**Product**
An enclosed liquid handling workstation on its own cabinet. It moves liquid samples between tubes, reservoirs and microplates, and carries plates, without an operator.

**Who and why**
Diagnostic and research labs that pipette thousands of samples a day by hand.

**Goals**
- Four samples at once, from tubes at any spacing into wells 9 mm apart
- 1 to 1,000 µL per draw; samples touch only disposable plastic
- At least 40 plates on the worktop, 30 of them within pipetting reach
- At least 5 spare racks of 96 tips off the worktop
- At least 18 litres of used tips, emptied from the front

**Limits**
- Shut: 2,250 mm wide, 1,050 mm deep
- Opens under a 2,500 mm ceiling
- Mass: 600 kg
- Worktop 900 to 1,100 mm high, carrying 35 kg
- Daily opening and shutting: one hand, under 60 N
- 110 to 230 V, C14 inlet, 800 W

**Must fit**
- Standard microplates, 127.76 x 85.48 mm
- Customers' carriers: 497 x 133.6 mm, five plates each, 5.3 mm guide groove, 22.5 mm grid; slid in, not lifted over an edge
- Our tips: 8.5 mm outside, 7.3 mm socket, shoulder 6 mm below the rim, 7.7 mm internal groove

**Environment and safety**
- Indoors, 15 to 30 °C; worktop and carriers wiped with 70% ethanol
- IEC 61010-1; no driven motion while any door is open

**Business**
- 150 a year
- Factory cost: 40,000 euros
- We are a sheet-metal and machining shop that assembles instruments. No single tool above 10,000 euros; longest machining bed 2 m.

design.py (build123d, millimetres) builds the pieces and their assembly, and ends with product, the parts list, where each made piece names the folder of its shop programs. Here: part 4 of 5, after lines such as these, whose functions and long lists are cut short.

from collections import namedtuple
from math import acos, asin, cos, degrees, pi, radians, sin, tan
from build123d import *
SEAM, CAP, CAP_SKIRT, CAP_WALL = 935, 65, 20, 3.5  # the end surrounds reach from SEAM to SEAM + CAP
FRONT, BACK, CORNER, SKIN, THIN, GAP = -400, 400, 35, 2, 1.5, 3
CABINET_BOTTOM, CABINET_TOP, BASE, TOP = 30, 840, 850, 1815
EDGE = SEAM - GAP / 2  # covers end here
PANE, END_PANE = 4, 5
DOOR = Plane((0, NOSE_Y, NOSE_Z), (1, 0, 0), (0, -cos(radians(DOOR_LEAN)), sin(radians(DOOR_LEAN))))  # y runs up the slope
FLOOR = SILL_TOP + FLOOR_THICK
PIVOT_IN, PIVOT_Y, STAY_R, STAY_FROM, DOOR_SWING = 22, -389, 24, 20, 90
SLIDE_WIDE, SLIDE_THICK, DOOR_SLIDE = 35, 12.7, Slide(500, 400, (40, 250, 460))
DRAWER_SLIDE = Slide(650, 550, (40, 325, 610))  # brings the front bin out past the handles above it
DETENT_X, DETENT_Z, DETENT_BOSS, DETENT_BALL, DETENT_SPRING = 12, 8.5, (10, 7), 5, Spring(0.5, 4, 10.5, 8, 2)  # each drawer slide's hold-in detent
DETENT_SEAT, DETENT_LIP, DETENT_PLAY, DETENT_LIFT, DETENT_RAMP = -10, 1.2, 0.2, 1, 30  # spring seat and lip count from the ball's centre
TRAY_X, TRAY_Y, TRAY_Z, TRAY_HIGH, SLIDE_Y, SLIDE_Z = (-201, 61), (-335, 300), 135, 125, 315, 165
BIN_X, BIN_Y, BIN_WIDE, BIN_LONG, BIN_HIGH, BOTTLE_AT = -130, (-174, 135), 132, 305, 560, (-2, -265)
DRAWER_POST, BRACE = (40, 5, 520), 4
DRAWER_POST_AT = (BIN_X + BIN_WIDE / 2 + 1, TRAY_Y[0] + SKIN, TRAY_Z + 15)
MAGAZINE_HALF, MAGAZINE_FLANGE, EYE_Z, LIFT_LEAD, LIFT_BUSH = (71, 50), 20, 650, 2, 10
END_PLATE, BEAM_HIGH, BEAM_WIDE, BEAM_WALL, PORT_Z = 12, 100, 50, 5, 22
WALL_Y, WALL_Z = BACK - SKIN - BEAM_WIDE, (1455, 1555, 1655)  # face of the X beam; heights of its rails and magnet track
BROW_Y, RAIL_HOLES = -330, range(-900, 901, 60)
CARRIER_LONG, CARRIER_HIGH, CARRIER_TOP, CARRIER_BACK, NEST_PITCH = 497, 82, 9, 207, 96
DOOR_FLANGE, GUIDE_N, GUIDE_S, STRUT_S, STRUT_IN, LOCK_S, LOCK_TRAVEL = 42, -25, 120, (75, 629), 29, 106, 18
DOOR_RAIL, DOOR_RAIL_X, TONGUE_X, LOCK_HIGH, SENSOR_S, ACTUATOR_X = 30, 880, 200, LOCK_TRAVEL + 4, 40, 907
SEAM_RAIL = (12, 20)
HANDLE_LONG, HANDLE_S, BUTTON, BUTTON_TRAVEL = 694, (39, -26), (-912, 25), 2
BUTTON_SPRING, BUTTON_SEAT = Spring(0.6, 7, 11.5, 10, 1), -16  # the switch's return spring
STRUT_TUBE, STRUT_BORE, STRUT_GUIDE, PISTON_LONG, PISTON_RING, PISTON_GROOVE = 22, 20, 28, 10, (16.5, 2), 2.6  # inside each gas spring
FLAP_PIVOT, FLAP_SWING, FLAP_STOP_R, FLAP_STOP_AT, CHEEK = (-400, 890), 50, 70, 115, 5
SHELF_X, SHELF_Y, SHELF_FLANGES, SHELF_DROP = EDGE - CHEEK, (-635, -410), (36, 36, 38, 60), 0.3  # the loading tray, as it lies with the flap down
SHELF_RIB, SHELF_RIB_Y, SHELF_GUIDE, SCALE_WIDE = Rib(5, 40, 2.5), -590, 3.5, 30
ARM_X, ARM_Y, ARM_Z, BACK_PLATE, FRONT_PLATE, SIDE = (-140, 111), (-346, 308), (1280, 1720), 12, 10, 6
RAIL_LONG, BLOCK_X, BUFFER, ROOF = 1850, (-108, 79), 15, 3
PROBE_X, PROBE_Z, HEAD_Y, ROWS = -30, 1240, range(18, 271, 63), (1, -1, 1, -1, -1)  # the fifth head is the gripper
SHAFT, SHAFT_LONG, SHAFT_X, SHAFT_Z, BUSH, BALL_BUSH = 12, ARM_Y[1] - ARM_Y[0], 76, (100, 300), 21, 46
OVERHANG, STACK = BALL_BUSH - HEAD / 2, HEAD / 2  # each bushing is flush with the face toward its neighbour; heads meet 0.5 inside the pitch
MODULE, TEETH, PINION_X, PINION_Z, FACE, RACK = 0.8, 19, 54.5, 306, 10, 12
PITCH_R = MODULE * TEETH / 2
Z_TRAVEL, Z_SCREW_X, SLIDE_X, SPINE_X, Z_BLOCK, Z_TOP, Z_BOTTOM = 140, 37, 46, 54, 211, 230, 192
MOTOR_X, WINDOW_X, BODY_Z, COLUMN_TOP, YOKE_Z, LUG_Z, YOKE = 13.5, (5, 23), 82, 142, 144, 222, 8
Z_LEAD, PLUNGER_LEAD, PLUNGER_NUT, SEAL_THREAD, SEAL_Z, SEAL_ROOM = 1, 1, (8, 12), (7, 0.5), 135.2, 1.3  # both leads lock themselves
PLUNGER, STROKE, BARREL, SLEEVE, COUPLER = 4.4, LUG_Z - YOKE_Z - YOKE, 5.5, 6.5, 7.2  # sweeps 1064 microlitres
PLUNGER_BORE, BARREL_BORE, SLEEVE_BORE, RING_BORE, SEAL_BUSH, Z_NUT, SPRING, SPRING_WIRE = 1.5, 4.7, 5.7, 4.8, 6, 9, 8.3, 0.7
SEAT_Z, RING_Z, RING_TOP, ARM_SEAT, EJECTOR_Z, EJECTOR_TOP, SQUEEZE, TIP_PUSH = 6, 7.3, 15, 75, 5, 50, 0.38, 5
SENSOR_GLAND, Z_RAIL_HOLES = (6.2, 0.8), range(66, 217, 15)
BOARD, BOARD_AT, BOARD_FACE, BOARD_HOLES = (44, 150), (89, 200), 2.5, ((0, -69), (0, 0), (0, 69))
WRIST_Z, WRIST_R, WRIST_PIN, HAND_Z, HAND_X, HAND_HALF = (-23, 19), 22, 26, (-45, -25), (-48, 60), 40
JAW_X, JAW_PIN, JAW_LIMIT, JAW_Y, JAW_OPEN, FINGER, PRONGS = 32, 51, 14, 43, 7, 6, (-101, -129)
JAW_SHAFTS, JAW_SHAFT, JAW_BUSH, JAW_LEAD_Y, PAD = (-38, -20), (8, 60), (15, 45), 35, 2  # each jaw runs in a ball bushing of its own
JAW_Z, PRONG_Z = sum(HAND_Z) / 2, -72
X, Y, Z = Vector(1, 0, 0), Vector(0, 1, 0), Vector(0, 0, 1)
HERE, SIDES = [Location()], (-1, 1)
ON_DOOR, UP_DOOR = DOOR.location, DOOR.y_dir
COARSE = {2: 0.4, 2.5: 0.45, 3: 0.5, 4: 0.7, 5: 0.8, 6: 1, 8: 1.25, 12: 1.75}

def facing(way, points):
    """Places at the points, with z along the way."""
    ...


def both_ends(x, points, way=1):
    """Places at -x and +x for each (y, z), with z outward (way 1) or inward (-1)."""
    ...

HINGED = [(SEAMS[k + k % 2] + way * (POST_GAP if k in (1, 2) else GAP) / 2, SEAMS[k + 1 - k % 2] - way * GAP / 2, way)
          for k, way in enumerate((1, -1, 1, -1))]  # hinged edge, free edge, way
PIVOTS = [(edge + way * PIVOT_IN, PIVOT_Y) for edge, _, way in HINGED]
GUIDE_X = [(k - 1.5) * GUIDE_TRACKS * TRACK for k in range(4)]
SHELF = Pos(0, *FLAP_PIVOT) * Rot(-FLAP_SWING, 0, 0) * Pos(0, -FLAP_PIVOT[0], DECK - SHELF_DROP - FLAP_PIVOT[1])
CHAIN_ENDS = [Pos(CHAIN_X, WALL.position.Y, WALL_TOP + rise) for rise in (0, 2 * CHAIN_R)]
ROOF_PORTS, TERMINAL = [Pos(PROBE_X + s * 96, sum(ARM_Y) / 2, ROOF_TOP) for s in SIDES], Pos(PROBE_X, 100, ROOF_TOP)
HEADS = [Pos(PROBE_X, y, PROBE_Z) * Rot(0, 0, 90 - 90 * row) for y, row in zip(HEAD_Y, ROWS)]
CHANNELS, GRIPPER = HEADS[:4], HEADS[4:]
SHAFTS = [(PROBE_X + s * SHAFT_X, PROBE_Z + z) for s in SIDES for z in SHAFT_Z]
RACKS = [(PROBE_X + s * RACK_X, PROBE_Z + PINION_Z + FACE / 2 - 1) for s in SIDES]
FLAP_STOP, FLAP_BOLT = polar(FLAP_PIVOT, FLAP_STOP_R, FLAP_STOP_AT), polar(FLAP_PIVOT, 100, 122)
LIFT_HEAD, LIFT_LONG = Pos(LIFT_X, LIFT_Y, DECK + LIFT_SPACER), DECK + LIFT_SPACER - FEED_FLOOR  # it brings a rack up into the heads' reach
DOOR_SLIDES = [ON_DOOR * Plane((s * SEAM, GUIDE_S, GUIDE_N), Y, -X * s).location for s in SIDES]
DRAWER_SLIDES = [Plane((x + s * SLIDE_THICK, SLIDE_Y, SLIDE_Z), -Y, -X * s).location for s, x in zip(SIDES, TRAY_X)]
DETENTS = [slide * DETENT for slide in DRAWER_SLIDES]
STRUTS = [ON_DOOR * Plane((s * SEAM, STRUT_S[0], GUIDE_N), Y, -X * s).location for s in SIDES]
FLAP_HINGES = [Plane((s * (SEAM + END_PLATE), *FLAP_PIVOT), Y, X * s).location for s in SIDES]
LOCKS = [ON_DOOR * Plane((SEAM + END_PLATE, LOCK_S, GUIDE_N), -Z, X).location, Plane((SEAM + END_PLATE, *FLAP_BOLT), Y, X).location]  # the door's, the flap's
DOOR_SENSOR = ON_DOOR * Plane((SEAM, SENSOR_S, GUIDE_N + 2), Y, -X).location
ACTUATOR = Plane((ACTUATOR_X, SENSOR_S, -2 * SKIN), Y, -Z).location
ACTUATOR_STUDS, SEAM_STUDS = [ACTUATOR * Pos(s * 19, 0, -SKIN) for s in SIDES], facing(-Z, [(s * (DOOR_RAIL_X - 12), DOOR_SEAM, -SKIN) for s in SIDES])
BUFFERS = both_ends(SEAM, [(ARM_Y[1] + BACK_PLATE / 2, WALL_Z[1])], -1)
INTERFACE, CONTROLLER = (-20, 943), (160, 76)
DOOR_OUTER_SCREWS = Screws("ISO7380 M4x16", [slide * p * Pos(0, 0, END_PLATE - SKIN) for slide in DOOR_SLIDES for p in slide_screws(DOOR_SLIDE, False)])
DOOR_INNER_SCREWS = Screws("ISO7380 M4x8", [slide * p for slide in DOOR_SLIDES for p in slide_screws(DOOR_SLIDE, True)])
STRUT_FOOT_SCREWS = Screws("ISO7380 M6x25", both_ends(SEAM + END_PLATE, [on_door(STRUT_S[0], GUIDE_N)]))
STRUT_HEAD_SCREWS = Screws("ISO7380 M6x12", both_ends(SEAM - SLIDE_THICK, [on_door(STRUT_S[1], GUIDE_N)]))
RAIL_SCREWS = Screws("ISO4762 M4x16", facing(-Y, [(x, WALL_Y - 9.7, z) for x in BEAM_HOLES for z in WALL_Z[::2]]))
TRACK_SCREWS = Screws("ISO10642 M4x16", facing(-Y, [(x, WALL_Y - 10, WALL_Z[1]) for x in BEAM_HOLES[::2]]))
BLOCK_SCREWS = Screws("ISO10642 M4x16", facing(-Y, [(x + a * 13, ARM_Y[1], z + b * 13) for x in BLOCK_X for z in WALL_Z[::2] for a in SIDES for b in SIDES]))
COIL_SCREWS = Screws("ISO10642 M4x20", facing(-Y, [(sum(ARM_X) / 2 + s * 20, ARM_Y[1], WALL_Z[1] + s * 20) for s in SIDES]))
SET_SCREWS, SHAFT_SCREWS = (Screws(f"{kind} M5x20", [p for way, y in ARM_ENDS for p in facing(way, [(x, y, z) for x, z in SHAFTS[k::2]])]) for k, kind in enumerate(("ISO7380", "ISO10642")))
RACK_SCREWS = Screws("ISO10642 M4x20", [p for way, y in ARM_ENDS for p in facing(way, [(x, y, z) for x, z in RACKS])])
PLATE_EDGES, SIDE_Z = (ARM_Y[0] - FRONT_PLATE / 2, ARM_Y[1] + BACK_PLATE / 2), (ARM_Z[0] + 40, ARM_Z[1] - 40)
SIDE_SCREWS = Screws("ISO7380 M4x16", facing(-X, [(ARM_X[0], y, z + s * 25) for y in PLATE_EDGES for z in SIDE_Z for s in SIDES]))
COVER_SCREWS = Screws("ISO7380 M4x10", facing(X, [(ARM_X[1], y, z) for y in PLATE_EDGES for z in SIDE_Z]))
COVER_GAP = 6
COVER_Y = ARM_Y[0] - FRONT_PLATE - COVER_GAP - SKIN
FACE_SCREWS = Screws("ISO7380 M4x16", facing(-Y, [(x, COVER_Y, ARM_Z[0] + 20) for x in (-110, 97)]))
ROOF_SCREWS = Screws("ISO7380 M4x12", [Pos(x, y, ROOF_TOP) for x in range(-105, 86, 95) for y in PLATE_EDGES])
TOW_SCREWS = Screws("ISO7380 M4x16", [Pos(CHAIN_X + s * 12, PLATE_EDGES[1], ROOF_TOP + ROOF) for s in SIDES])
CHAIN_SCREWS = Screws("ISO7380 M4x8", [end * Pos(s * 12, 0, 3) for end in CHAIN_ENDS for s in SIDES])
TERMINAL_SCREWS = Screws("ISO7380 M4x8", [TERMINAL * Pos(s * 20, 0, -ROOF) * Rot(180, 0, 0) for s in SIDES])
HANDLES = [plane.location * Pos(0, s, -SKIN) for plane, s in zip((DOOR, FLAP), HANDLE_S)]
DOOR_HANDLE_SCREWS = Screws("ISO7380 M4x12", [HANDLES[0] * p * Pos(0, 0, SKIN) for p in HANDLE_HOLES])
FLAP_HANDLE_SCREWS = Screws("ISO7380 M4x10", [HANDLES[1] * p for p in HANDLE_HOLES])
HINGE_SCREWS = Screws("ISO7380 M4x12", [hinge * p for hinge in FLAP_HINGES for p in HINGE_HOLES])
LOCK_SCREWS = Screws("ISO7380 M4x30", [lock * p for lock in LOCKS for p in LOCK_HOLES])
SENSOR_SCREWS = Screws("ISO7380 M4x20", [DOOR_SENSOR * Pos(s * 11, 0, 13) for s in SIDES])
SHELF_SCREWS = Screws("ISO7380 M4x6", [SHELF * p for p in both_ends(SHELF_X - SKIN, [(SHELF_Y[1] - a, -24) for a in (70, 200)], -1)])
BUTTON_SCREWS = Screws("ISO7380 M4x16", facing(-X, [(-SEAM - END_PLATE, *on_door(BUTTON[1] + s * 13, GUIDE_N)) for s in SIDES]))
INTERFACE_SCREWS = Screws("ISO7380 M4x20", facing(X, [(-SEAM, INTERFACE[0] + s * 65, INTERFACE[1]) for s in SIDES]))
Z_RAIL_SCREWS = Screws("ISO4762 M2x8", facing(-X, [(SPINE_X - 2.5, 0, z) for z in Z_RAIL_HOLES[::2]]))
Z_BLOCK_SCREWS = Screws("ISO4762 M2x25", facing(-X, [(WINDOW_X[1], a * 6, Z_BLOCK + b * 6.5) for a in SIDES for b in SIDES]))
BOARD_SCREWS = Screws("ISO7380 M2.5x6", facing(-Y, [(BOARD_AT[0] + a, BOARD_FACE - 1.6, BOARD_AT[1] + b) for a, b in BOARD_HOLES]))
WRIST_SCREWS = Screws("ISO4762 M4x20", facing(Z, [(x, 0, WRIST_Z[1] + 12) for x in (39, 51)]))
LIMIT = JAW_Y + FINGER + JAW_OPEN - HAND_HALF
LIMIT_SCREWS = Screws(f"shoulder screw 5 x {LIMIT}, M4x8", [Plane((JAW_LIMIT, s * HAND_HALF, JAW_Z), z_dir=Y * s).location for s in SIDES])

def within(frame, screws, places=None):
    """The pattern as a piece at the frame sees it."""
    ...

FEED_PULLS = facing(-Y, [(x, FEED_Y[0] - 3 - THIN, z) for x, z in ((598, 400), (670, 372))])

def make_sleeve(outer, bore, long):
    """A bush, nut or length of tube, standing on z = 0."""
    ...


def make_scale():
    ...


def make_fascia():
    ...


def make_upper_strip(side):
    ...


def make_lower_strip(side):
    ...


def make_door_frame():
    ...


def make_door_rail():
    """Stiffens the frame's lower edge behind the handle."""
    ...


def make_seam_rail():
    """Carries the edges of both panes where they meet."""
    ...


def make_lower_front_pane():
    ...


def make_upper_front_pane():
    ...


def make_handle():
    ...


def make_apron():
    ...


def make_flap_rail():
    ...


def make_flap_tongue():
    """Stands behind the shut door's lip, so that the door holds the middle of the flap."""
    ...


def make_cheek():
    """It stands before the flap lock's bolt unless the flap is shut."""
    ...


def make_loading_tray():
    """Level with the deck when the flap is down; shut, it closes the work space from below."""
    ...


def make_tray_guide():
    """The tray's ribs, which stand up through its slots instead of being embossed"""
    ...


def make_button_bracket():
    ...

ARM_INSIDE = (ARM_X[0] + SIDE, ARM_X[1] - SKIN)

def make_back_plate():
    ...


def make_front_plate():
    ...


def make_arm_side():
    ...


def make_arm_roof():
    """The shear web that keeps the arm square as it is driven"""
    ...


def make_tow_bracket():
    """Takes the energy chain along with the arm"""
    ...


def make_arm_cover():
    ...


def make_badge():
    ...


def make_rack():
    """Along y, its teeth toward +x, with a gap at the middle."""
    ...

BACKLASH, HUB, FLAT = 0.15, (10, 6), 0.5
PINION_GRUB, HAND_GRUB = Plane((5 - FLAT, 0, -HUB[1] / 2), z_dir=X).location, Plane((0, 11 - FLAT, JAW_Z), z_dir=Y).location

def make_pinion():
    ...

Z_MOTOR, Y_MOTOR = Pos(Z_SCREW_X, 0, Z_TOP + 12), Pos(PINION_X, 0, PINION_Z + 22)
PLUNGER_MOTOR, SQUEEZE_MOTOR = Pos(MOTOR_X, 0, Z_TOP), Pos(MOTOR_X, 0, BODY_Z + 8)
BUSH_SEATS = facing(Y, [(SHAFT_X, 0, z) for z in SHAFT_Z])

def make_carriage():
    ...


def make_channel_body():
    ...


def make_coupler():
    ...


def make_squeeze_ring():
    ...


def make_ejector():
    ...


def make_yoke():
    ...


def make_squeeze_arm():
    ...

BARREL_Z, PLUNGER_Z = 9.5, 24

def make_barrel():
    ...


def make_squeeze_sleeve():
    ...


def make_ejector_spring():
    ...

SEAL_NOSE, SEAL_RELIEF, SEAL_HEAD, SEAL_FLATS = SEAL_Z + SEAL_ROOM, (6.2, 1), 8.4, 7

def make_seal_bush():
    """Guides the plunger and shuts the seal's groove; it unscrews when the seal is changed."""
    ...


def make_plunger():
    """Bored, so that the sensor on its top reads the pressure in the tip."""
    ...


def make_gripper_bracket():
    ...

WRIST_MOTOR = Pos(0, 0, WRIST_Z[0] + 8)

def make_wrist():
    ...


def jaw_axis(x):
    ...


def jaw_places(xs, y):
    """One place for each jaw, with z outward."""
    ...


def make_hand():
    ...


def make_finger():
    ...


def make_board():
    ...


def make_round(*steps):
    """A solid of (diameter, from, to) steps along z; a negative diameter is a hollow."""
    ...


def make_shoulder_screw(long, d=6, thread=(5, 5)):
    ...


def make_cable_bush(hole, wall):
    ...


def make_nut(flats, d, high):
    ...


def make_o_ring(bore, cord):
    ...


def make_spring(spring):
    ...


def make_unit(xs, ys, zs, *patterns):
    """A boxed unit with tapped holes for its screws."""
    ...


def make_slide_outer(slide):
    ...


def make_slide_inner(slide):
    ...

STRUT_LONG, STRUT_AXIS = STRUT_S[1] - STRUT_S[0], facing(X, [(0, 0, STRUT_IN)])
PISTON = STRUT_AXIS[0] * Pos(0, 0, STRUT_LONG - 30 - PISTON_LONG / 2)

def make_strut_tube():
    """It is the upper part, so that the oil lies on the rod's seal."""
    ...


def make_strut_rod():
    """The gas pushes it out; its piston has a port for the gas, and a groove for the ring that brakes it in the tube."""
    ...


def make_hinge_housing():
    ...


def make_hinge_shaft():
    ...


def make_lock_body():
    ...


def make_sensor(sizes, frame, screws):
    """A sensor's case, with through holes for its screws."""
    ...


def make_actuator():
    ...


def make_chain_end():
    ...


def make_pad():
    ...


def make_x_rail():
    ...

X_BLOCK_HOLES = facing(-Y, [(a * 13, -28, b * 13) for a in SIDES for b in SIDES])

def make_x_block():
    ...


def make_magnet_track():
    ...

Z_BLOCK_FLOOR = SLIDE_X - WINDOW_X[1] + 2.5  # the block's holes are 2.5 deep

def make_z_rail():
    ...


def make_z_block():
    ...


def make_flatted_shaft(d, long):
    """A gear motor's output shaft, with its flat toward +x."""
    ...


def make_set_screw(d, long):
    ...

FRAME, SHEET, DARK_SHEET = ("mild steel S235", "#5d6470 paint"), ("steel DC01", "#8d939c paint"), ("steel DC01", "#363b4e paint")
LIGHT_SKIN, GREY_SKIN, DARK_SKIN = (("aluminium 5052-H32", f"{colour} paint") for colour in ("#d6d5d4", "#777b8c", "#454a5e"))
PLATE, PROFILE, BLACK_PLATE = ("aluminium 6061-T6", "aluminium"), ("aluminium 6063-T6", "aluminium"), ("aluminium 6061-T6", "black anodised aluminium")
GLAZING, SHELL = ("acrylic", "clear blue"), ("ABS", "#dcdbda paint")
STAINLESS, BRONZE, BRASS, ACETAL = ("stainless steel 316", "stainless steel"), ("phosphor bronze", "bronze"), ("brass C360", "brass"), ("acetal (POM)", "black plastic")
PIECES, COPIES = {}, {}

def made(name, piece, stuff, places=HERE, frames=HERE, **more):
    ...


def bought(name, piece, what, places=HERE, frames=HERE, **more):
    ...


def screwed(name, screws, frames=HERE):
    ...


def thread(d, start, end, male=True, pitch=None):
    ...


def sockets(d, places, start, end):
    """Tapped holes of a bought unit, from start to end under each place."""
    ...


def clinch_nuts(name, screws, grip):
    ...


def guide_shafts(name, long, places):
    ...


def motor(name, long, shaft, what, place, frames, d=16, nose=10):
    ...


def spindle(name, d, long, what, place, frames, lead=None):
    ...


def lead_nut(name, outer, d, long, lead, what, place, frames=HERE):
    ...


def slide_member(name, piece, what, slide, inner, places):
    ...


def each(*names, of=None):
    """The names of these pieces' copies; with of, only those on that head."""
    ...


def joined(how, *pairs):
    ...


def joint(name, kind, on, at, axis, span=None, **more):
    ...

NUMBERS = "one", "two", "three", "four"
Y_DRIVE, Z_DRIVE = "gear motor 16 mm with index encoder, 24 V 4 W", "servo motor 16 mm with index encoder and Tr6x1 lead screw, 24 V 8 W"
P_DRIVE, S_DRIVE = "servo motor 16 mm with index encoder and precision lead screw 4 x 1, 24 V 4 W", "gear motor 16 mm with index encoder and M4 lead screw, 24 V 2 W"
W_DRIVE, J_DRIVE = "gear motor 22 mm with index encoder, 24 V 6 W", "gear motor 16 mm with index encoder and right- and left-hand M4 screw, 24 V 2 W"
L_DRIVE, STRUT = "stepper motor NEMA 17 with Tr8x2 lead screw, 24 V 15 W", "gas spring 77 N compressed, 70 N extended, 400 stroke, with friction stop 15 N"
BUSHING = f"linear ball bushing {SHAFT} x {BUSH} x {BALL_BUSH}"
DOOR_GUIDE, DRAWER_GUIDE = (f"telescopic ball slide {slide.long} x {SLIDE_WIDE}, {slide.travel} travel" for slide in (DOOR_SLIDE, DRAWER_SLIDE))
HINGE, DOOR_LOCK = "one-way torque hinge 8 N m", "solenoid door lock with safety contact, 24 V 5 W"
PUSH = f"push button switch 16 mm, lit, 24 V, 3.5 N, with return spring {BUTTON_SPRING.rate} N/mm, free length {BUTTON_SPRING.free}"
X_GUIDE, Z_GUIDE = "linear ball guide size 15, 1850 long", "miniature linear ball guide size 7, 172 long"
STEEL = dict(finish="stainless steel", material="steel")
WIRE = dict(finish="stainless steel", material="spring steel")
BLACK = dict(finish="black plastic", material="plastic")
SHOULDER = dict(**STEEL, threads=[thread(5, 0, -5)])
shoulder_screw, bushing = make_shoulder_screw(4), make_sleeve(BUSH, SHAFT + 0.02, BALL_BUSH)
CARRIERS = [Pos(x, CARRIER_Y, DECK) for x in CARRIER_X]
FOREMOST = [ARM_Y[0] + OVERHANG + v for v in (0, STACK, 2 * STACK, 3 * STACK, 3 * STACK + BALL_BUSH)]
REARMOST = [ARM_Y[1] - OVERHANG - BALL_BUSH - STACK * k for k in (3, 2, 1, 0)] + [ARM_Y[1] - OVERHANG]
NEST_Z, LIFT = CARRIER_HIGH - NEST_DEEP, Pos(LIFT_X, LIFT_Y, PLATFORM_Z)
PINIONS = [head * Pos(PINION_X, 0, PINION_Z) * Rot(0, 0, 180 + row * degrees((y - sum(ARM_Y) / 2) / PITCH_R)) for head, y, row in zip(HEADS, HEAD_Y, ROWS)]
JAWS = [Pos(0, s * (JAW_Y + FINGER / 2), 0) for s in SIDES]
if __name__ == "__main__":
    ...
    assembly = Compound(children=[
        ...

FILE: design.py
        *bought("Status light", make_unit((-800, 800), (-6, 6), (-8, 0)), "LED light bar, multicolour, 24 V 12 W", [Pos(0, BROW_Y + 25, TOP - SKIN - BEAM_WIDE)], finish="white plastic", grams=200),  # Status light
        *bought("Controller", make_unit((-SEAM - END_PLATE - 38, -SEAM - END_PLATE), *((at - long / 2, at + long / 2) for at, long in zip(INTERFACE, CONTROLLER)), INTERFACE_SCREWS),
                "embedded computer with Ethernet, RS-485 and switched inputs and outputs, 24 V 10 W", **BLACK, grams=450, threads=sockets(4, INTERFACE_SCREWS.places, END_PLATE, 21)),  # Controller
        *screwed("Controller screw", INTERFACE_SCREWS),  # Controller screw
        # Lift door
        *made("Door frame", make_door_frame(), ("aluminium 5052-H32", "#63667a paint"), [ON_DOOR]),  # Door frame
        *made("Door rail", make_door_rail(), PROFILE, [ON_DOOR]),  # Door rail
        *made("Fascia", make_fascia(), GREY_SKIN, [ON_DOOR]),  # Fascia
        *made("Upper left strip", make_upper_strip(-1), LIGHT_SKIN, [ON_DOOR]),  # Upper left strip
        *made("Upper right strip", make_upper_strip(1), LIGHT_SKIN, [ON_DOOR]),  # Upper right strip
        *made("Lower left strip", make_lower_strip(-1), LIGHT_SKIN, [ON_DOOR]),  # Lower left strip
        *made("Lower right strip", make_lower_strip(1), LIGHT_SKIN, [ON_DOOR]),  # Lower right strip
        *made("Lower front pane", make_lower_front_pane(), GLAZING, [ON_DOOR]),  # Lower front pane
        *made("Upper front pane", make_upper_front_pane(), GLAZING, [ON_DOOR]),  # Upper front pane
        *made("Seam rail", make_seam_rail(), PROFILE, [ON_DOOR]),  # Seam rail
        *bought("Seam stud", make_round((4, 0, 30)), "STUD M4x30", SEAM_STUDS, [ON_DOOR]),  # Seam stud
        *bought("Seam nut", make_nut(7, 4, 3.2), "ISO4032 M4", [p * Pos(0, 0, SKIN + PANE + SEAM_RAIL[1]) for p in SEAM_STUDS], [ON_DOOR]),  # Seam nut
        *made("Handle", make_handle(), ("aluminium 6063-T6", "#e6e2e2 paint"), HANDLES),  # Handle
        *screwed("Door handle screw", DOOR_HANDLE_SCREWS),  # Door handle screw
        *slide_member("Door slide", make_slide_outer(DOOR_SLIDE), DOOR_GUIDE, DOOR_SLIDE, False, DOOR_SLIDES),  # Door slide
        *slide_member("Door runner", make_slide_inner(DOOR_SLIDE), DOOR_GUIDE, DOOR_SLIDE, True, DOOR_SLIDES),  # Door runner
        *screwed("Door slide screw", DOOR_OUTER_SCREWS),  # Door slide screw
        *screwed("Door runner screw", DOOR_INNER_SCREWS),  # Door runner screw
        *bought("Gas spring", make_strut_tube(), STRUT, STRUTS, finish="black steel", material="steel", grams=240, threads=sockets(6, [Pos(STRUT_LONG, 0) * Rot(180, 0, 0)], SLIDE_THICK + SKIN, STRUT_IN - 1)),  # Gas spring
        *bought("Gas spring rod", make_strut_rod(), STRUT, STRUTS, **STEEL, grams=120, threads=[thread(6, 0, 15, False)]),  # Gas spring rod
        *bought("Piston O-ring", make_o_ring(*PISTON_RING), STRUT, [PISTON], STRUTS, finish="black rubber", material="rubber NBR"),  # Piston O-ring
        *screwed("Strut foot screw", STRUT_FOOT_SCREWS),  # Strut foot screw
        *screwed("Strut head screw", STRUT_HEAD_SCREWS),  # Strut head screw
        *bought("Lock", make_lock_body(), DOOR_LOCK, LOCKS, **BLACK, grams=90),  # Lock
        *bought("Lock bolt", make_round((8, -END_PLATE, LOCK_HIGH - 1), (10.8, 1 + LOCK_TRAVEL, LOCK_HIGH - 1)), DOOR_LOCK, LOCKS, **STEEL),  # Lock bolt
        *screwed("Lock screw", LOCK_SCREWS),  # Lock screw
        *bought("Door sensor", make_sensor((36, 26, 13), DOOR_SENSOR, SENSOR_SCREWS), "coded magnetic safety switch, 24 V", [DOOR_SENSOR], finish="red plastic", material="plastic"),  # Door sensor
        *screwed("Door sensor screw", SENSOR_SCREWS),  # Door sensor screw
        *bought("Door actuator", make_actuator(), "coded magnet 50 x 22 x 10", [ON_DOOR * ACTUATOR], finish="red plastic", material="plastic"),  # Door actuator
        *bought("Actuator stud", make_round((4, 0, 12)), "STUD M4x12", ACTUATOR_STUDS, [ON_DOOR]),  # Actuator stud
        *bought("Actuator nut", make_nut(7, 4, 3.2), "ISO4032 M4", [p * Pos(0, 0, SKIN + 3) for p in ACTUATOR_STUDS], [ON_DOOR]),  # Actuator nut
        *made("Button bracket", make_button_bracket(), ("steel DC01", LIGHT_SKIN[1]), [ON_DOOR]),  # Button bracket
        *screwed("Button screw", BUTTON_SCREWS),  # Button screw
        *clinch_nuts("Button nut", BUTTON_SCREWS, END_PLATE + SKIN),  # Button nut
        *bought("Switch", make_round((26, 0, 2), (16, -28, 0), (-12.1, -4, 2), (-14, -8, -4), (-BUTTON_SPRING.outer - 0.4, BUTTON_SEAT, -8)), PUSH, [ON_DOOR * Pos(*BUTTON)], **STEEL, threads=[thread(16, 0, -14, pitch=1)]),  # Switch
        *bought("Button", make_round((12, -4, 4), (13.8, -8 + BUTTON_TRAVEL, -4)), PUSH, [ON_DOOR * Pos(*BUTTON)], finish="white plastic"),  # Button
        *bought("Button spring", make_spring(BUTTON_SPRING), PUSH, [ON_DOOR * Pos(*BUTTON, BUTTON_SEAT)], **WIRE),  # Button spring
        *bought("Switch nut", make_nut(19, 16, 3), "panel nut M16 x 1", [ON_DOOR * Pos(*BUTTON, -SKIN - 3)], **STEEL, threads=[thread(16, 0, 3, False, 1)]),  # Switch nut
        # Flap
        *made("Apron", make_apron(), LIGHT_SKIN),  # Apron
        *made("Flap rail", make_flap_rail(), ("aluminium 5052-H32", DARK_SHEET[1])),  # Flap rail
        *made("Flap tongue", make_flap_tongue(), ("aluminium 5052-H32", DARK_SHEET[1]), [Pos(s * TONGUE_X, 0) for s in SIDES]),  # Flap tongue
        *made("Cheek", make_cheek(), LIGHT_SKIN, [Pos(s * (EDGE - CHEEK / 2), 0) for s in SIDES]),  # Cheek
        *made("Loading tray", make_loading_tray(), ("aluminium 5052-H32", "aluminium"), [SHELF]),  # Loading tray
        *made("Tray guide", make_tray_guide(), PLATE, [SHELF * Pos(x, SHELF_RIB_Y, -SKIN) for x in GUIDE_X]),  # Tray guide
        *made("Track scale", make_scale(), ("aluminium 5052-H32", BLACK_PLATE[1]), [SHELF * Plane((0, SHELF_Y[0], -2 * SKIN - SCALE_WIDE / 2), X, -Y).location]),  # Track scale
        *screwed("Tray screw", SHELF_SCREWS),  # Tray screw
        *screwed("Flap handle screw", FLAP_HANDLE_SCREWS),  # Flap handle screw
        *bought("Flap hinge", make_hinge_housing(), HINGE, FLAP_HINGES, **STEEL),  # Flap hinge
        *bought("Flap hinge shaft", make_hinge_shaft(), HINGE, FLAP_HINGES, **STEEL),  # Flap hinge shaft
        *screwed("Hinge screw", HINGE_SCREWS),  # Hinge screw
        *bought("Flap stop", make_shoulder_screw(8), "shoulder screw 6 x 8, M5", both_ends(SEAM, [FLAP_STOP], -1), **SHOULDER),  # Flap stop
        # Arm
        *bought("X rail", make_x_rail(), X_GUIDE, [Pos(0, WALL_Y, z) for z in WALL_Z[::2]], **STEEL),  # X rail
        *bought("X block", make_x_block(), X_GUIDE, [Pos(x, WALL_Y, z) for z in WALL_Z[::2] for x in BLOCK_X], **STEEL, grams=180, threads=sockets(4, X_BLOCK_HOLES, 0, 6)),  # X block
        *screwed("Rail screw", RAIL_SCREWS),  # Rail screw
        *bought("Magnet track", make_magnet_track(), "linear motor's magnet track, 1850 long", finish="grey steel", material="steel"),  # Magnet track
        *screwed("Track screw", TRACK_SCREWS),  # Track screw
        *bought("Coil", make_unit((sum(ARM_X) / 2 - 105, sum(ARM_X) / 2 + 105), (ARM_Y[1] + BACK_PLATE, WALL_Y - 11), (WALL_Z[1] - 30, WALL_Z[1] + 30), COIL_SCREWS),
                "linear motor's coil with absolute encoder head, 24 V 150 W, 120 N", **BLACK, grams=1100, threads=sockets(4, COIL_SCREWS.places, BACK_PLATE, 21)),  # Coil
        *screwed("Coil screw", COIL_SCREWS),  # Coil screw
        *bought("Buffer", make_round((25, 0, BUFFER), (6, -10, 0)), "rubber buffer 25 x 15 on M6 stud", BUFFERS, finish="black rubber", material="rubber", threads=[thread(6, 0, -10)]),  # Buffer
        *made("Back plate", make_back_plate(), PLATE),  # Back plate
        *screwed("Block screw", BLOCK_SCREWS),  # Block screw
        *made("Front plate", make_front_plate(), PLATE),  # Front plate
        *made("Arm side", make_arm_side(), ("aluminium 6061-T6", "#6f7c90 paint"), [Pos(0, 0, z) for z in SIDE_Z]),  # Arm side
        *screwed("Side screw", SIDE_SCREWS),  # Side screw
        *made("Arm cover", make_arm_cover(), LIGHT_SKIN),  # Arm cover
        *made("Badge", make_badge(), LIGHT_SKIN, [Pos(-4, COVER_Y, 1492)]),  # Badge
        *screwed("Cover screw", COVER_SCREWS),  # Cover screw
        *bought("Cover spacer", make_sleeve(8, 4.3, COVER_GAP), "spacer 8 x 4.3 x 6", [p * Pos(0, 0, -SKIN - COVER_GAP) for p in FACE_SCREWS.places], finish="aluminium", material="aluminium"),  # Cover spacer
        *screwed("Face screw", FACE_SCREWS),  # Face screw
        *made("Arm roof", make_arm_roof(), PLATE),  # Arm roof
        *screwed("Roof screw", ROOF_SCREWS),  # Roof screw
        *bought("Roof bush", make_cable_bush(14, ROOF), "snap-in cable bush 10 in 14, 3 long", ROOF_PORTS, **BLACK),  # Roof bush
        *bought("Arm terminal", make_unit((-30, 30), (-20, 20), (0, 20), within(TERMINAL, TERMINAL_SCREWS)), "terminal box, six ways with cable grips, 24 V", [TERMINAL],
                **BLACK, grams=50, threads=sockets(4, within(TERMINAL, TERMINAL_SCREWS).places, ROOF, 9)),  # Arm terminal
        *screwed("Terminal screw", TERMINAL_SCREWS),  # Terminal screw
        *made("Tow bracket", make_tow_bracket(), SHEET),  # Tow bracket
        *screwed("Tow screw", TOW_SCREWS),  # Tow screw
        *bought("Chain end", make_chain_end(), "energy chain 37 x 19, R48: end bracket with 500 of links", CHAIN_ENDS, **BLACK),  # Chain end
        *screwed("Chain screw", CHAIN_SCREWS),  # Chain screw
        *guide_shafts("Y shaft", SHAFT_LONG, facing(Y, [(x, ARM_Y[0], z) for x, z in SHAFTS])),  # Y shaft
        *screwed("Shaft screw", SHAFT_SCREWS),  # Shaft screw
        *screwed("Float screw", SET_SCREWS),  # Float screw
        *bought("Stop collar", make_sleeve(22, SHAFT, STACK), "clamp collar 12 x 22 x 8.5", facing(Y, [(SHAFTS[0][0], ARM_Y[0], SHAFTS[0][1]), (SHAFTS[2][0], REARMOST[2] + OVERHANG, SHAFTS[2][1])]), **STEEL),  # Stop collar
        *made("Rack", make_rack(), ("steel C45", "blackened steel"), [Pos(x, sum(ARM_Y) / 2, z) * Rot(0, 0, 90 - 90 * s) for s, (x, z) in zip(SIDES, RACKS)]),  # Rack
        *screwed("Rack screw", RACK_SCREWS),  # Rack screw
        # On each head
        *made("Carriage", make_carriage(), BLACK_PLATE, HERE, HEADS),  # Carriage

        *bought("Ball bushing", bushing, BUSHING, [seat * Pos(0, 0, -BALL_BUSH / 2) for seat in BUSH_SEATS],
                [Pos(0, s * (OVERHANG - BALL_BUSH / 2)) * head for s, head in zip((-1, -1, 1, 1, 1), HEADS)], **STEEL),  # Ball bushing
        *motor("Y motor", 50, 4, Y_DRIVE, Y_MOTOR, HEADS),  # Y motor
        *bought("Y motor shaft", make_flatted_shaft(4, 22 + HUB[1]), Y_DRIVE, [Pos(0, 0, Y_MOTOR.position.Z - PINION_Z)], PINIONS, **STEEL),  # Y motor shaft
        *made("Pinion", make_pinion(), BRASS, HERE, PINIONS),  # Pinion
        *bought("Pinion screw", make_set_screw(3, 3), "ISO4026 M3x3", [PINION_GRUB], PINIONS),  # Pinion screw
        *bought("Z rail", make_z_rail(), Z_GUIDE, HERE, HEADS, **STEEL),  # Z rail
        *bought("Z block", make_z_block(), Z_GUIDE, HERE, HEADS, **STEEL, threads=sockets(2, Z_BLOCK_SCREWS.places, SLIDE_X - WINDOW_X[1], Z_BLOCK_FLOOR)),  # Z block
        *screwed("Z rail screw", Z_RAIL_SCREWS, HEADS),  # Z rail screw
        *screwed("Z block screw", Z_BLOCK_SCREWS, HEADS),  # Z block screw
        *motor("Z motor", 45, 6, Z_DRIVE, Z_MOTOR, HEADS),  # Z motor
        *spindle("Z screw", 6, Z_TRAVEL + 26, Z_DRIVE, Z_MOTOR, HEADS, Z_LEAD),  # Z screw
        *lead_nut("Z nut", Z_NUT, 6, 10, Z_LEAD, "lead screw nut Tr6x1, 9 x 10", Pos(Z_SCREW_X, 0, Z_TOP - 10), HEADS),  # Z nut
        *made("Axis board", make_board(), ("FR4", "black"), [Plane((BOARD_AT[0], BOARD_FACE, BOARD_AT[1]), X, -Y).location], HEADS),  # Axis board
        *screwed("Board screw", BOARD_SCREWS, HEADS),  # Board screw
        # Channels
        *made("Channel body", make_channel_body(), BLACK_PLATE, HERE, CHANNELS, threads=[thread(SEAL_THREAD[0], COLUMN_TOP, SEAL_NOSE + 1.8, False, SEAL_THREAD[1])]),  # Channel body
        *made("Barrel", make_barrel(), STAINLESS, [Pos(0, 0, BARREL_Z)], CHANNELS),  # Barrel
        *made("Coupler", make_coupler(), STAINLESS, HERE, CHANNELS),  # Coupler
        *bought("Tip seal", make_o_ring(4, 1), "ORING 4x1", [Pos(0, 0, 1.65)], CHANNELS),  # Tip seal
        *bought("Grip ring", make_o_ring(4.65, 1.3), "ORING 4.65x1.3", [Pos(0, 0, (SEAT_Z + RING_Z) / 2)], CHANNELS),  # Grip ring
        *made("Squeeze ring", make_squeeze_ring(), STAINLESS, HERE, CHANNELS),  # Squeeze ring
        *made("Squeeze sleeve", make_squeeze_sleeve(), STAINLESS, [Pos(0, 0, RING_TOP)], CHANNELS),  # Squeeze sleeve
        *made("Squeeze arm", make_squeeze_arm(), BRASS, [Pos(0, 0, ARM_SEAT)], CHANNELS),  # Squeeze arm
        *motor("Squeeze motor", 30, 4, S_DRIVE, SQUEEZE_MOTOR, CHANNELS),  # Squeeze motor
        *spindle("Squeeze screw", 4, 18, S_DRIVE, SQUEEZE_MOTOR, CHANNELS),  # Squeeze screw
        *made("Ejector", make_ejector(), ("aluminium 6061-T6", BLACK_PLATE[1]), HERE, CHANNELS),  # Ejector
        *made("Ejector spring", make_ejector_spring(), ("stainless steel 304", "stainless steel"), [Pos(0, 0, EJECTOR_TOP)], CHANNELS),  # Ejector spring
        *bought("Plunger seal", make_o_ring(PLUNGER, 1), "ORING 4.4x1", [Pos(0, 0, SEAL_Z + SEAL_ROOM / 2)], CHANNELS),  # Plunger seal
        *made("Seal bush", make_seal_bush(), BRONZE, HERE, CHANNELS, threads=[thread(SEAL_THREAD[0], SEAL_NOSE + 2, COLUMN_TOP - SEAL_RELIEF[1], pitch=SEAL_THREAD[1])]),  # Seal bush
        *made("Plunger", make_plunger(), STAINLESS, [Pos(0, 0, PLUNGER_Z)], CHANNELS),  # Plunger
        *made("Yoke", make_yoke(), BRASS, [Pos(0, 0, YOKE_Z)], CHANNELS),  # Yoke
        *lead_nut("Plunger nut", PLUNGER_NUT[0], 4, PLUNGER_NUT[1], PLUNGER_LEAD, "anti-backlash lead screw nut 4 x 1, 8 x 12", Pos(MOTOR_X, 0, YOKE_Z + YOKE - PLUNGER_NUT[1]), CHANNELS),  # Plunger nut
        *bought("Sensor seal", make_o_ring(4, 1), "ORING 4x1", [Pos(0, 0, YOKE_Z + YOKE - SENSOR_GLAND[1] / 2)], CHANNELS),  # Sensor seal
        *bought("Pressure sensor", make_round((8, 0, 12), (3, -8, 0)), "pressure sensor with M3 port, 5 V", [Pos(0, 0, YOKE_Z + YOKE)], CHANNELS, **STEEL, threads=[thread(3, 0, -8)]),  # Pressure sensor
        *motor("Plunger motor", 45, 4, P_DRIVE, PLUNGER_MOTOR, CHANNELS),  # Plunger motor
        *spindle("Plunger screw", 4, Z_TOP - YOKE_Z + 6, P_DRIVE, PLUNGER_MOTOR, CHANNELS, PLUNGER_LEAD),  # Plunger screw
        # Gripper
        *made("Gripper bracket", make_gripper_bracket(), PLATE, HERE, GRIPPER),  # Gripper bracket
        *made("Wrist", make_wrist(), ("aluminium 6061-T6", "#6f7c90 paint"), HERE, GRIPPER),  # Wrist
        *screwed("Wrist screw", WRIST_SCREWS, GRIPPER),  # Wrist screw
        *motor("Wrist motor", 48, 6, W_DRIVE, WRIST_MOTOR, GRIPPER, 22, 12),  # Wrist motor
        *bought("Wrist shaft", make_flatted_shaft(6, 28), W_DRIVE, [WRIST_MOTOR * Rot(0, 0, 90)], GRIPPER, **STEEL),  # Wrist shaft
        *bought("Hand screw", make_set_screw(4, 8), "ISO4026 M4x8", [HAND_GRUB], GRIPPER),  # Hand screw
        *made("Hand", make_hand(), BLACK_PLATE, HERE, GRIPPER),  # Hand
        *bought("Wrist pin", make_round((5, 0, 20)), "ISO2338 5x20", [Pos(0, -WRIST_PIN, JAW_Z)], GRIPPER),  # Wrist pin
        *bought("Jaw motor", make_round((16, -30, 30), (-4.04, -30, 30)), J_DRIVE, jaw_axis(JAW_X), GRIPPER, finish="black steel", material="steel", grams=50),  # Jaw motor
        *bought("Jaw screw", make_round((4, -58, 58)), J_DRIVE, jaw_axis(JAW_X), GRIPPER, **STEEL, threads=[thread(4, -58, -32), thread(4, 32, 58)]),  # Jaw screw
        *made("Finger", make_finger(), BLACK_PLATE, JAWS, GRIPPER),  # Finger
        *bought("Jaw nut", make_sleeve(8, 4, FINGER), "lead screw nut M4, one of a right- and left-hand pair", [jaw * jaw_axis(JAW_X)[0] * Pos(0, 0, -FINGER / 2) for jaw in JAWS], GRIPPER,
                finish="brass", material="brass", threads=[thread(4, 0, FINGER, False)]),  # Jaw nut
        *bought("Jaw pin", make_round((5, 0, 40)), "ISO2338 5x40", [p * Pos(0, 0, -40) for p in jaw_places([JAW_PIN] * 2, JAW_Y + FINGER)], GRIPPER),  # Jaw pin
        *bought("Jaw shaft", make_round((JAW_SHAFT[0], -JAW_SHAFT[1], 0)), "hardened and ground shaft 8 x 60", jaw_places(JAW_SHAFTS, JAW_Y + FINGER), GRIPPER, **STEEL),  # Jaw shaft
        *bought("Jaw bushing", make_sleeve(JAW_BUSH[0], JAW_SHAFT[0] + 0.02, JAW_BUSH[1]), "linear ball bushing 8 x 15 x 45", jaw_places(JAW_SHAFTS, HAND_HALF - JAW_BUSH[1]), GRIPPER, **STEEL),  # Jaw bushing
        *bought("Jaw pad", make_pad(), "FOOT 8x2", [p for s in SIDES for p in facing(Y * s, [(x, s * JAW_Y, PRONG_Z + 4) for x in PRONGS])], GRIPPER),  # Jaw pad
        *bought("Limit screw", make_shoulder_screw(LIMIT, 5, (4, 8)), LIMIT_SCREWS.code, LIMIT_SCREWS.places, GRIPPER, **STEEL, threads=[thread(4, 0, -8)]),  # Limit screw
    ])

    # ---- What moves
    head_x = [X * row for row in ROWS]
    NAMES = ["channel 1", "channel 2", "channel 3", "channel 4", "gripper"]
    bodies = {
        "frame": [],
        "door": each("Door frame", "Door rail", "Fascia", "Upper left strip", "Upper right strip", "Lower left strip", "Lower right strip", "Lower front pane", "Upper front pane",
                     "Seam rail", "Seam stud", "Seam nut", "Door actuator", "Actuator stud", "Actuator nut", "Door handle screw", "Door runner", "Door runner screw", "Gas spring", "Strut head screw") + ["Handle-1"],
        "flap": each("Apron", "Flap rail", "Flap tongue", "Cheek", "Loading tray", "Tray guide", "Track scale", "Tray screw", "Flap handle screw", "Flap hinge shaft") + ["Handle-2"],
        "lock": ["Lock bolt-1"], "flap lock": ["Lock bolt-2"], "button": each("Button"),
        **{f"cabinet door {k + 1}": each(f"Door leaf {n}", f"Door pane {n}", f"Door trim {n}") + [f"Finger grip-{k + 1}"] for k, n in enumerate(NUMBERS)},
        "drawer": each("Waste tray", "Drawer post", "Drawer brace", "Bin guard", "Bottle strap", "Drawer runner", "Drawer runner screw", "Waste bottle") + ["Waste bin-2"],
        **{f"detent {n}": [f"Detent ball-{n}"] for n in (1, 2)},
        "bin": ["Waste bin-1"],  # the rear bin is its spare
        "feed front": each("Feed front", "Feed pull"), "feed screw": each("Lift screw"), "feed lift": each("Platform", "Lift nut", "Lift bushing") + each("Tip rack")[1:],
        "plate carrier": each("Carrier", "Carrier magnet", of=0) + ["Microplate-1"], "plate": ["Microplate-2"],
        "tip carrier": each("Carrier", "Carrier magnet", of=1) + ["Tip rack-1"], "tips": each("Tip"),
        "arm": each("Back plate", "Front plate", "Arm side", "Side screw", "Arm cover", "Badge", "Cover screw", "X block", "Block screw", "Coil", "Coil screw",
                    "Y shaft", "Shaft screw", "Float screw", "Stop collar", "Rack", "Rack screw", "Cover spacer", "Face screw", "Arm roof", "Roof screw", "Roof bush",
                    "Arm terminal", "Terminal screw", "Tow bracket", "Tow screw") + ["Chain end-2", *each("Chain screw")[2:]],
        "wrist": each("Hand", "Hand screw", "Wrist shaft", "Wrist pin", "Jaw motor", "Jaw bushing", "Limit screw"), "jaw screw": each("Jaw screw"),
        **{f"jaw {n}": [*(f"{part}-{n}" for part in ("Finger", "Jaw nut", "Jaw pin", "Jaw shaft")), *each("Jaw pad")[2 * n - 2:2 * n]] for n in (1, 2)},
    }
    OPEN_FRONT, wrist_stop = {"door": DOOR_SLIDE.travel, "flap": FLAP_SWING}, degrees(asin((WRIST_R + 2.5) / WRIST_PIN))
    jaw_at, lift_travel = (GRIPPER[0] * jaw_axis(JAW_X)[0]).position, LIFT_LONG - BALL_BUSH
    bin_at, bin_lift = Vector(BIN_X, BIN_Y[0], TRAY_Z + SKIN), DRAWER_POST_AT[2] + DRAWER_POST[2] + 5 - TRAY_Z
    joints = [
        joint("door", "slide", "frame", DOOR_SLIDES[0].position, UP_DOOR, (0, DOOR_SLIDE.travel), holds_by=["Piston O-ring-1", "Gas spring-1"]),
        joint("flap", "hinge", "frame", (0, *FLAP_PIVOT), X, (0, FLAP_SWING), holds_by=["Flap hinge-1", "Flap hinge shaft-1"], after={"door": DOOR_SLIDE.travel}),
        *(joint(name, "slide", "frame", lock.position, -X, (0, LOCK_TRAVEL), holds_by=[f"Lock-{n}", f"Lock bolt-{n}"]) for n, name, lock in zip((1, 2), ("lock", "flap lock"), LOCKS)),
        joint("button", "slide", "frame", DOOR.from_local_coords(BUTTON), -DOOR.z_dir, (0, BUTTON_TRAVEL)),
        *(joint(f"cabinet door {k + 1}", "hinge", "frame", (*PIVOTS[k], FLOOR), Z * -HINGED[k][2], (0, DOOR_SWING), holds_by=[f"Door magnet-{k + 1}", f"Door leaf {n}-1"]) for k, n in enumerate(NUMBERS)),
        joint("drawer", "slide", "frame", DRAWER_SLIDES[0].position, -Y, (0, DRAWER_SLIDE.travel), holds_by=["Detent ball-1", "Drawer runner-1"], after={"cabinet door 2": DOOR_SWING}),
        *(joint(f"detent {n}", "slide", "frame", at.position, -at.z_axis.direction, (-DETENT_PLAY, DETENT_BALL / 2 - DETENT_LIP)) for n, at in enumerate(DETENTS, 1)),
        joint("bin", "slide", "drawer", bin_at, Z, (0, bin_lift), comes_out=True, lifts_off=True, after={"cabinet door 2": DOOR_SWING, "drawer": DRAWER_SLIDE.travel}),
        joint("feed front", "slide", "frame", FEED_PULLS[0].position, -Y, (0, 150), comes_out=True, holds_by=["Feed magnet-1", "Feed front-1"], after={"cabinet door 4": DOOR_SWING}),
        joint("feed screw", "hinge", "frame", LIFT.position, -Z, (0, lift_travel / LIFT_LEAD * 360)),
        joint("feed lift", "slide", "frame", LIFT.position, Z, (0, lift_travel)),
        *(joint(name, "slide", "frame", at.position, -Y, (0, CARRIER_LONG), comes_out=True, lifts_off=True, after=OPEN_FRONT, holds_by=[magnet, "Carrier stop-1"])
          for name, at, magnet in zip(("plate carrier", "tip carrier"), CARRIERS, each("Carrier magnet")[::2])),
        joint("plate", "slide", "plate carrier", CARRIERS[0].position, Z, (0, 60), comes_out=True, lifts_off=True),
        joint("tips", "slide", "tip carrier", CARRIERS[1].position, Z, (0, 80), comes_out=True, lifts_off=True),
        joint("arm", "slide", "frame", (0, WALL_Y, WALL_Z[1]), X, (BUFFER - SEAM - ARM_INSIDE[0], SEAM - BUFFER - ARM_X[1])),  # the coil pulls it along the magnet track
    ]
    stops = [("door", 0, "Door runner-1", "Door slide-1"), ("door", DOOR_SLIDE.travel, "Door runner-1", "Door slide-1"), ("flap", 0, "Cheek-1", "Flap stop-1"), ("flap", FLAP_SWING, "Cheek-1", "Flap stop-1"),
             ("drawer", 0, "Drawer runner-1", "Drawer slide-1"), ("drawer", DRAWER_SLIDE.travel, "Drawer runner-1", "Drawer slide-1"),
             ("button", 0, "Button-1", "Switch-1"), ("button", BUTTON_TRAVEL, "Button-1", "Switch-1"),
             ("feed lift", 0, "Lift bushing-1", "Feed plate-1"), ("feed lift", lift_travel, "Platform-1", "Lift head-1"),
             *((f"cabinet door {k + 1}", DOOR_SWING, f"Door leaf {n}-1", f"Door stay-{k + 1}") for k, n in enumerate(NUMBERS))]
    couples = [("feed lift", "feed screw", LIFT_LEAD / 360, "Lift nut-1", "Lift screw-1")]
    springs = [{"copy": copy, "from": ["frame", (place * Pos(0, 0, STRUT_IN)).position], "to": ["door", (place * Pos(STRUT_LONG, 0, STRUT_IN)).position]}
               for copy, place in zip(each("Gas spring rod"), STRUTS)]
    springs += [{"copy": copy, "from": ["frame", seat.position], "to": [body, (seat * Pos(0, 0, spring.fitted)).position]}
                for name, spring, pushed in (("Button spring", BUTTON_SPRING, ["button"]), ("Detent spring", DETENT_SPRING, ["detent 1", "detent 2"]))
                for copy, (_, seat), body in zip(each(name), COPIES[name], pushed)]
    detents, brakes = list(zip(each("Detent ball"), each("Drawer runner"))), list(zip(each("Piston O-ring"), each("Gas spring")))
    followers = [{"joint": f"detent {n}", "between": pair, "toward": -1} for n, pair in enumerate(detents, 1)]

    def to_y(k, y):
        return {f"{NAMES[k]} pinion": degrees((y - HEAD_Y[k]) / PITCH_R)}

    for k, (name, head) in enumerate(zip(NAMES, HEADS)):
        at, n = (lambda x, z=0: (head * Pos(x, 0, z)).position), k + 1
        aside = {key: value for j in range(5) if j != k for key, value in to_y(j, (FOREMOST if j < k else REARMOST)[j]).items()}
        clear = to_y(3, HEAD_Y[3] - 10) if k == 3 else {}  # it leaves the gripper's hand before it dives
        reach = [limit[k] - HEAD_Y[k] for limit in (FOREMOST, REARMOST)]
        bodies |= {f"{name} y": each("Carriage", "Ball bushing", "Y motor", "Z rail", "Z rail screw", "Z motor", "Axis board", "Board screw", of=k),
                   f"{name} pinion": each("Pinion", "Pinion screw", "Y motor shaft", of=k), f"{name} z screw": each("Z screw", of=k),
                   f"{name} z": each("Z block", "Z block screw", "Z nut", of=k) + (each("Gripper bracket", "Wrist", "Wrist screw", "Wrist motor") if k == 4 else each(
                       "Channel body", "Barrel", "Coupler", "Tip seal", "Grip ring", "Squeeze motor", "Plunger seal", "Seal bush", "Plunger motor", of=k))}
        joints += [joint(f"{name} y", "slide", "arm", at(SHAFT_X, SHAFT_Z[1]), Y, reach, after=aside),
                   joint(f"{name} pinion", "hinge", f"{name} y", at(PINION_X, PINION_Z), Z * ROWS[k], [degrees(v / PITCH_R) for v in reach], after=aside),
                   joint(f"{name} z", "slide", f"{name} y", at(SLIDE_X, Z_BLOCK), -Z, (0, Z_TRAVEL), after=clear),
                   joint(f"{name} z screw", "hinge", f"{name} y", at(Z_SCREW_X, Z_TOP), Z, (0, Z_TRAVEL / Z_LEAD * 360), after=clear)]
        couples += [(f"{name} y", f"{name} pinion", radians(PITCH_R), f"Rack-{1 if ROWS[k] < 0 else 2}", f"Pinion-{n}"), (f"{name} z", f"{name} z screw", Z_LEAD / 360, f"Z nut-{n}", f"Z screw-{n}")]
        if k < 4:
            bodies |= {f"{name} plunger": each("Plunger", "Yoke", "Plunger nut", "Sensor seal", "Pressure sensor", of=k), f"{name} plunger screw": each("Plunger screw", of=k), f"{name} ejector": each("Ejector", of=k),
                       f"{name} squeeze": each("Squeeze ring", "Squeeze sleeve", "Squeeze arm", "Ejector spring", of=k), f"{name} squeeze screw": each("Squeeze screw", of=k)}
            joints += [joint(f"{name} plunger", "slide", f"{name} z", at(0, YOKE_Z), Z, (0, STROKE)),
                       joint(f"{name} plunger screw", "hinge", f"{name} z", at(MOTOR_X, Z_TOP), -Z, (0, STROKE / PLUNGER_LEAD * 360)),
                       joint(f"{name} squeeze", "slide", f"{name} z", at(0, ARM_SEAT), -Z, (-1, SQUEEZE)),
                       joint(f"{name} squeeze screw", "hinge", f"{name} z", at(MOTOR_X, BODY_Z), Z, (-360 / COARSE[4], SQUEEZE / COARSE[4] * 360)),
                       joint(f"{name} ejector", "slide", f"{name} squeeze", at(0, EJECTOR_TOP), Z, (0, TIP_PUSH + SQUEEZE), holds_by="load")]  # the seated tip ends its travel
            couples += [(f"{name} plunger", f"{name} plunger screw", PLUNGER_LEAD / 360, f"Plunger nut-{n}", f"Plunger screw-{n}"),
                        (f"{name} squeeze", f"{name} squeeze screw", COARSE[4] / 360, f"Squeeze arm-{n}", f"Squeeze screw-{n}")]
            springs += [{"copy": f"Ejector spring-{n}", "from": [f"{name} squeeze", at(0, ARM_SEAT)], "to": [f"{name} ejector", at(0, EJECTOR_TOP)]}]
    # The wrist has no brake: its gear motor holds it under power
    joints += [joint("wrist", "hinge", "gripper z", GRIPPER[0].position, Z, (wrist_stop - 270, 90 - wrist_stop), holds_by=["Wrist motor-1", "Wrist shaft-1"]),
               joint("jaw screw", "hinge", "wrist", jaw_at, -Y, [v / COARSE[4] * 360 for v in (HAND_HALF - JAW_Y, JAW_OPEN)]),
               *(joint(f"jaw {n}", "slide", "wrist", jaw_at, way, (HAND_HALF - JAW_Y, JAW_OPEN)) for n, way in ((1, Y), (2, -Y)))]
    couples += [(f"jaw {n}", "jaw screw", COARSE[4] / 360, f"Jaw nut-{n}", "Jaw screw-1") for n in (1, 2)]

    # ---- What is joined for good
    joins = joined("weld", *zip(each("Post"), each("Foot plate")), *((f"Post-{n}", f"{side} {rail}") for n, side in enumerate(("Front", "Rear") * 2, 1) for rail in ("sill", "rail")),
                   *((f"Centre post-{n}", f"{side} {rail}") for n, side in ((1, "Front"), (2, "Rear")) for rail in ("sill", "rail")),
                   *((f"Cross rail-{n}", f"Post-{post + 2 * (n > 2)}") for n in (1, 2, 3, 4) for post in (1, 2)), ("Cross rail-5", "Front sill"), ("Cross rail-5", "Rear sill"),
                   *((bearer, f"{side} rail") for bearer in each("Bearer") for side in ("Front", "Rear")),
                   *zip(each("Pivot lug"), ("Post-1", "Front rail", "Front rail", "Post-3")),
                   ("Drawer post", "Waste tray"), ("Bottle strap", "Drawer post"), *((part, other) for part in ("Bin guard", "Drawer brace") for other in ("Waste tray", "Drawer post")), ("Chute collar", "Tip chute"),
                   *((cheek, "Apron") for cheek in each("Cheek")), *((tongue, "Flap rail") for tongue in each("Flap tongue")), *zip(each("Squeeze ring"), each("Squeeze sleeve")))
    joins += joined("glue",  # bushes, pins and tubes with retaining compound; panes and skins on an elastic bead, drawn without its thickness
                    *((part, f"Door leaf {n}") for k, n in enumerate(NUMBERS) for part in (f"Door pane {n}", f"Door trim {n}", f"Finger grip-{k + 1}")),
                    ("Left rear pane", "Cabinet back"), ("Right rear pane", "Cabinet back"), ("Upper rear pane", "Hood"),
                    ("Lower left pane", "Lower surround-1"), ("Lower right pane", "Lower surround-2"), ("Upper left pane", "Left surround"), ("Upper right pane", "Right surround"),
                    *((f"{level} stud-{n}", f"{level} {'left' if n < 5 else 'right'} pane") for level in ("Lower", "Upper") for n in range(1, 9)),
                    ("Data bezel", "Upper left pane"), ("Inlet bezel", "Lower left pane"), ("Cable port", "Lower left pane"),
                    *((part, "Door frame") for part in ("Door rail", "Fascia", "Upper left strip", "Upper right strip", "Lower left strip", "Lower right strip", "Lower front pane", "Upper front pane")),
                    ("Seam rail", "Lower front pane"), ("Seam rail", "Upper front pane"), *((part, "Loading tray") for part in each("Tray guide", "Track scale")),
                    ("Flap rail", "Apron"), ("Status light", "Beam"), ("Badge", "Arm cover"),
                    *zip(each("Feed magnet"), each("Feed wall")), *((part, "Platform") for part in each("Lift nut", "Lift bushing")), ("Lift bush", "Lift head"),
                    *((magnet, f"Carrier-{k + 1}") for k in (0, 1) for magnet in each("Carrier magnet", of=k)),
                    *((bush, f"Carriage-{k + 1}") for k in range(5) for bush in each("Ball bushing", of=k)),
                    *zip(each("Z nut"), each("Channel body", "Gripper bracket")), *zip(each("Barrel"), each("Channel body")), *zip(each("Plunger nut"), each("Yoke")),
                    *zip(each("Coupler"), each("Barrel")), *zip(each("Squeeze sleeve"), each("Squeeze arm")), *zip(each("Plunger"), each("Yoke")),
                    *zip(each("Flap hinge shaft"), each("Cheek")), ("Jaw motor", "Hand"), ("Wrist pin", "Hand"), *((bush, "Hand") for bush in each("Jaw bushing")),
                    *((part, f"Finger-{n}") for n in (1, 2) for part in bodies[f"jaw {n}"][1:]))
    # These studs and nuts clinch: the sheet flows into a groove in their shanks, which is left undrawn
    joins += joined("press", *zip(each("Earth stud"), ("Mains box", "Mains box", "Mains lid")), *zip(each("Feed peg"), each("Feed wall")), *((nut, "Mains box") for nut in each("Lid nut", "Inlet nut")),
                    *zip(each("Feed nut"), sorted(each("Feed base") * 2)), *((nut, "Button bracket") for nut in each("Button nut")),
                    *((stud, "Door frame") for stud in each("Seam stud", "Actuator stud")))
    joins += joined("clamp", ("Stop collar-1", "Y shaft-1"), ("Stop collar-2", "Y shaft-3"))  # the collars' slits and screws are left undrawn
    joins += joined("snap", ("Deck bush", "Deck"), ("Feed bush", "Feed plate"), ("End bush", "Left end plate"), *((bush, "Arm roof") for bush in each("Roof bush")), *((pull, "Feed front") for pull in each("Feed pull")))
    joins += joined("rests", ("Waste bin-2", "Waste tray"), ("Waste bottle", "Waste tray"), ("Chute collar", "Deck"), ("Microplate-1", "Carrier-1"), ("Tip rack-1", "Carrier-2"),
                    *zip(each("Tip rack")[1:], ("Platform", "Tip rack-2", "Tip rack-3")))
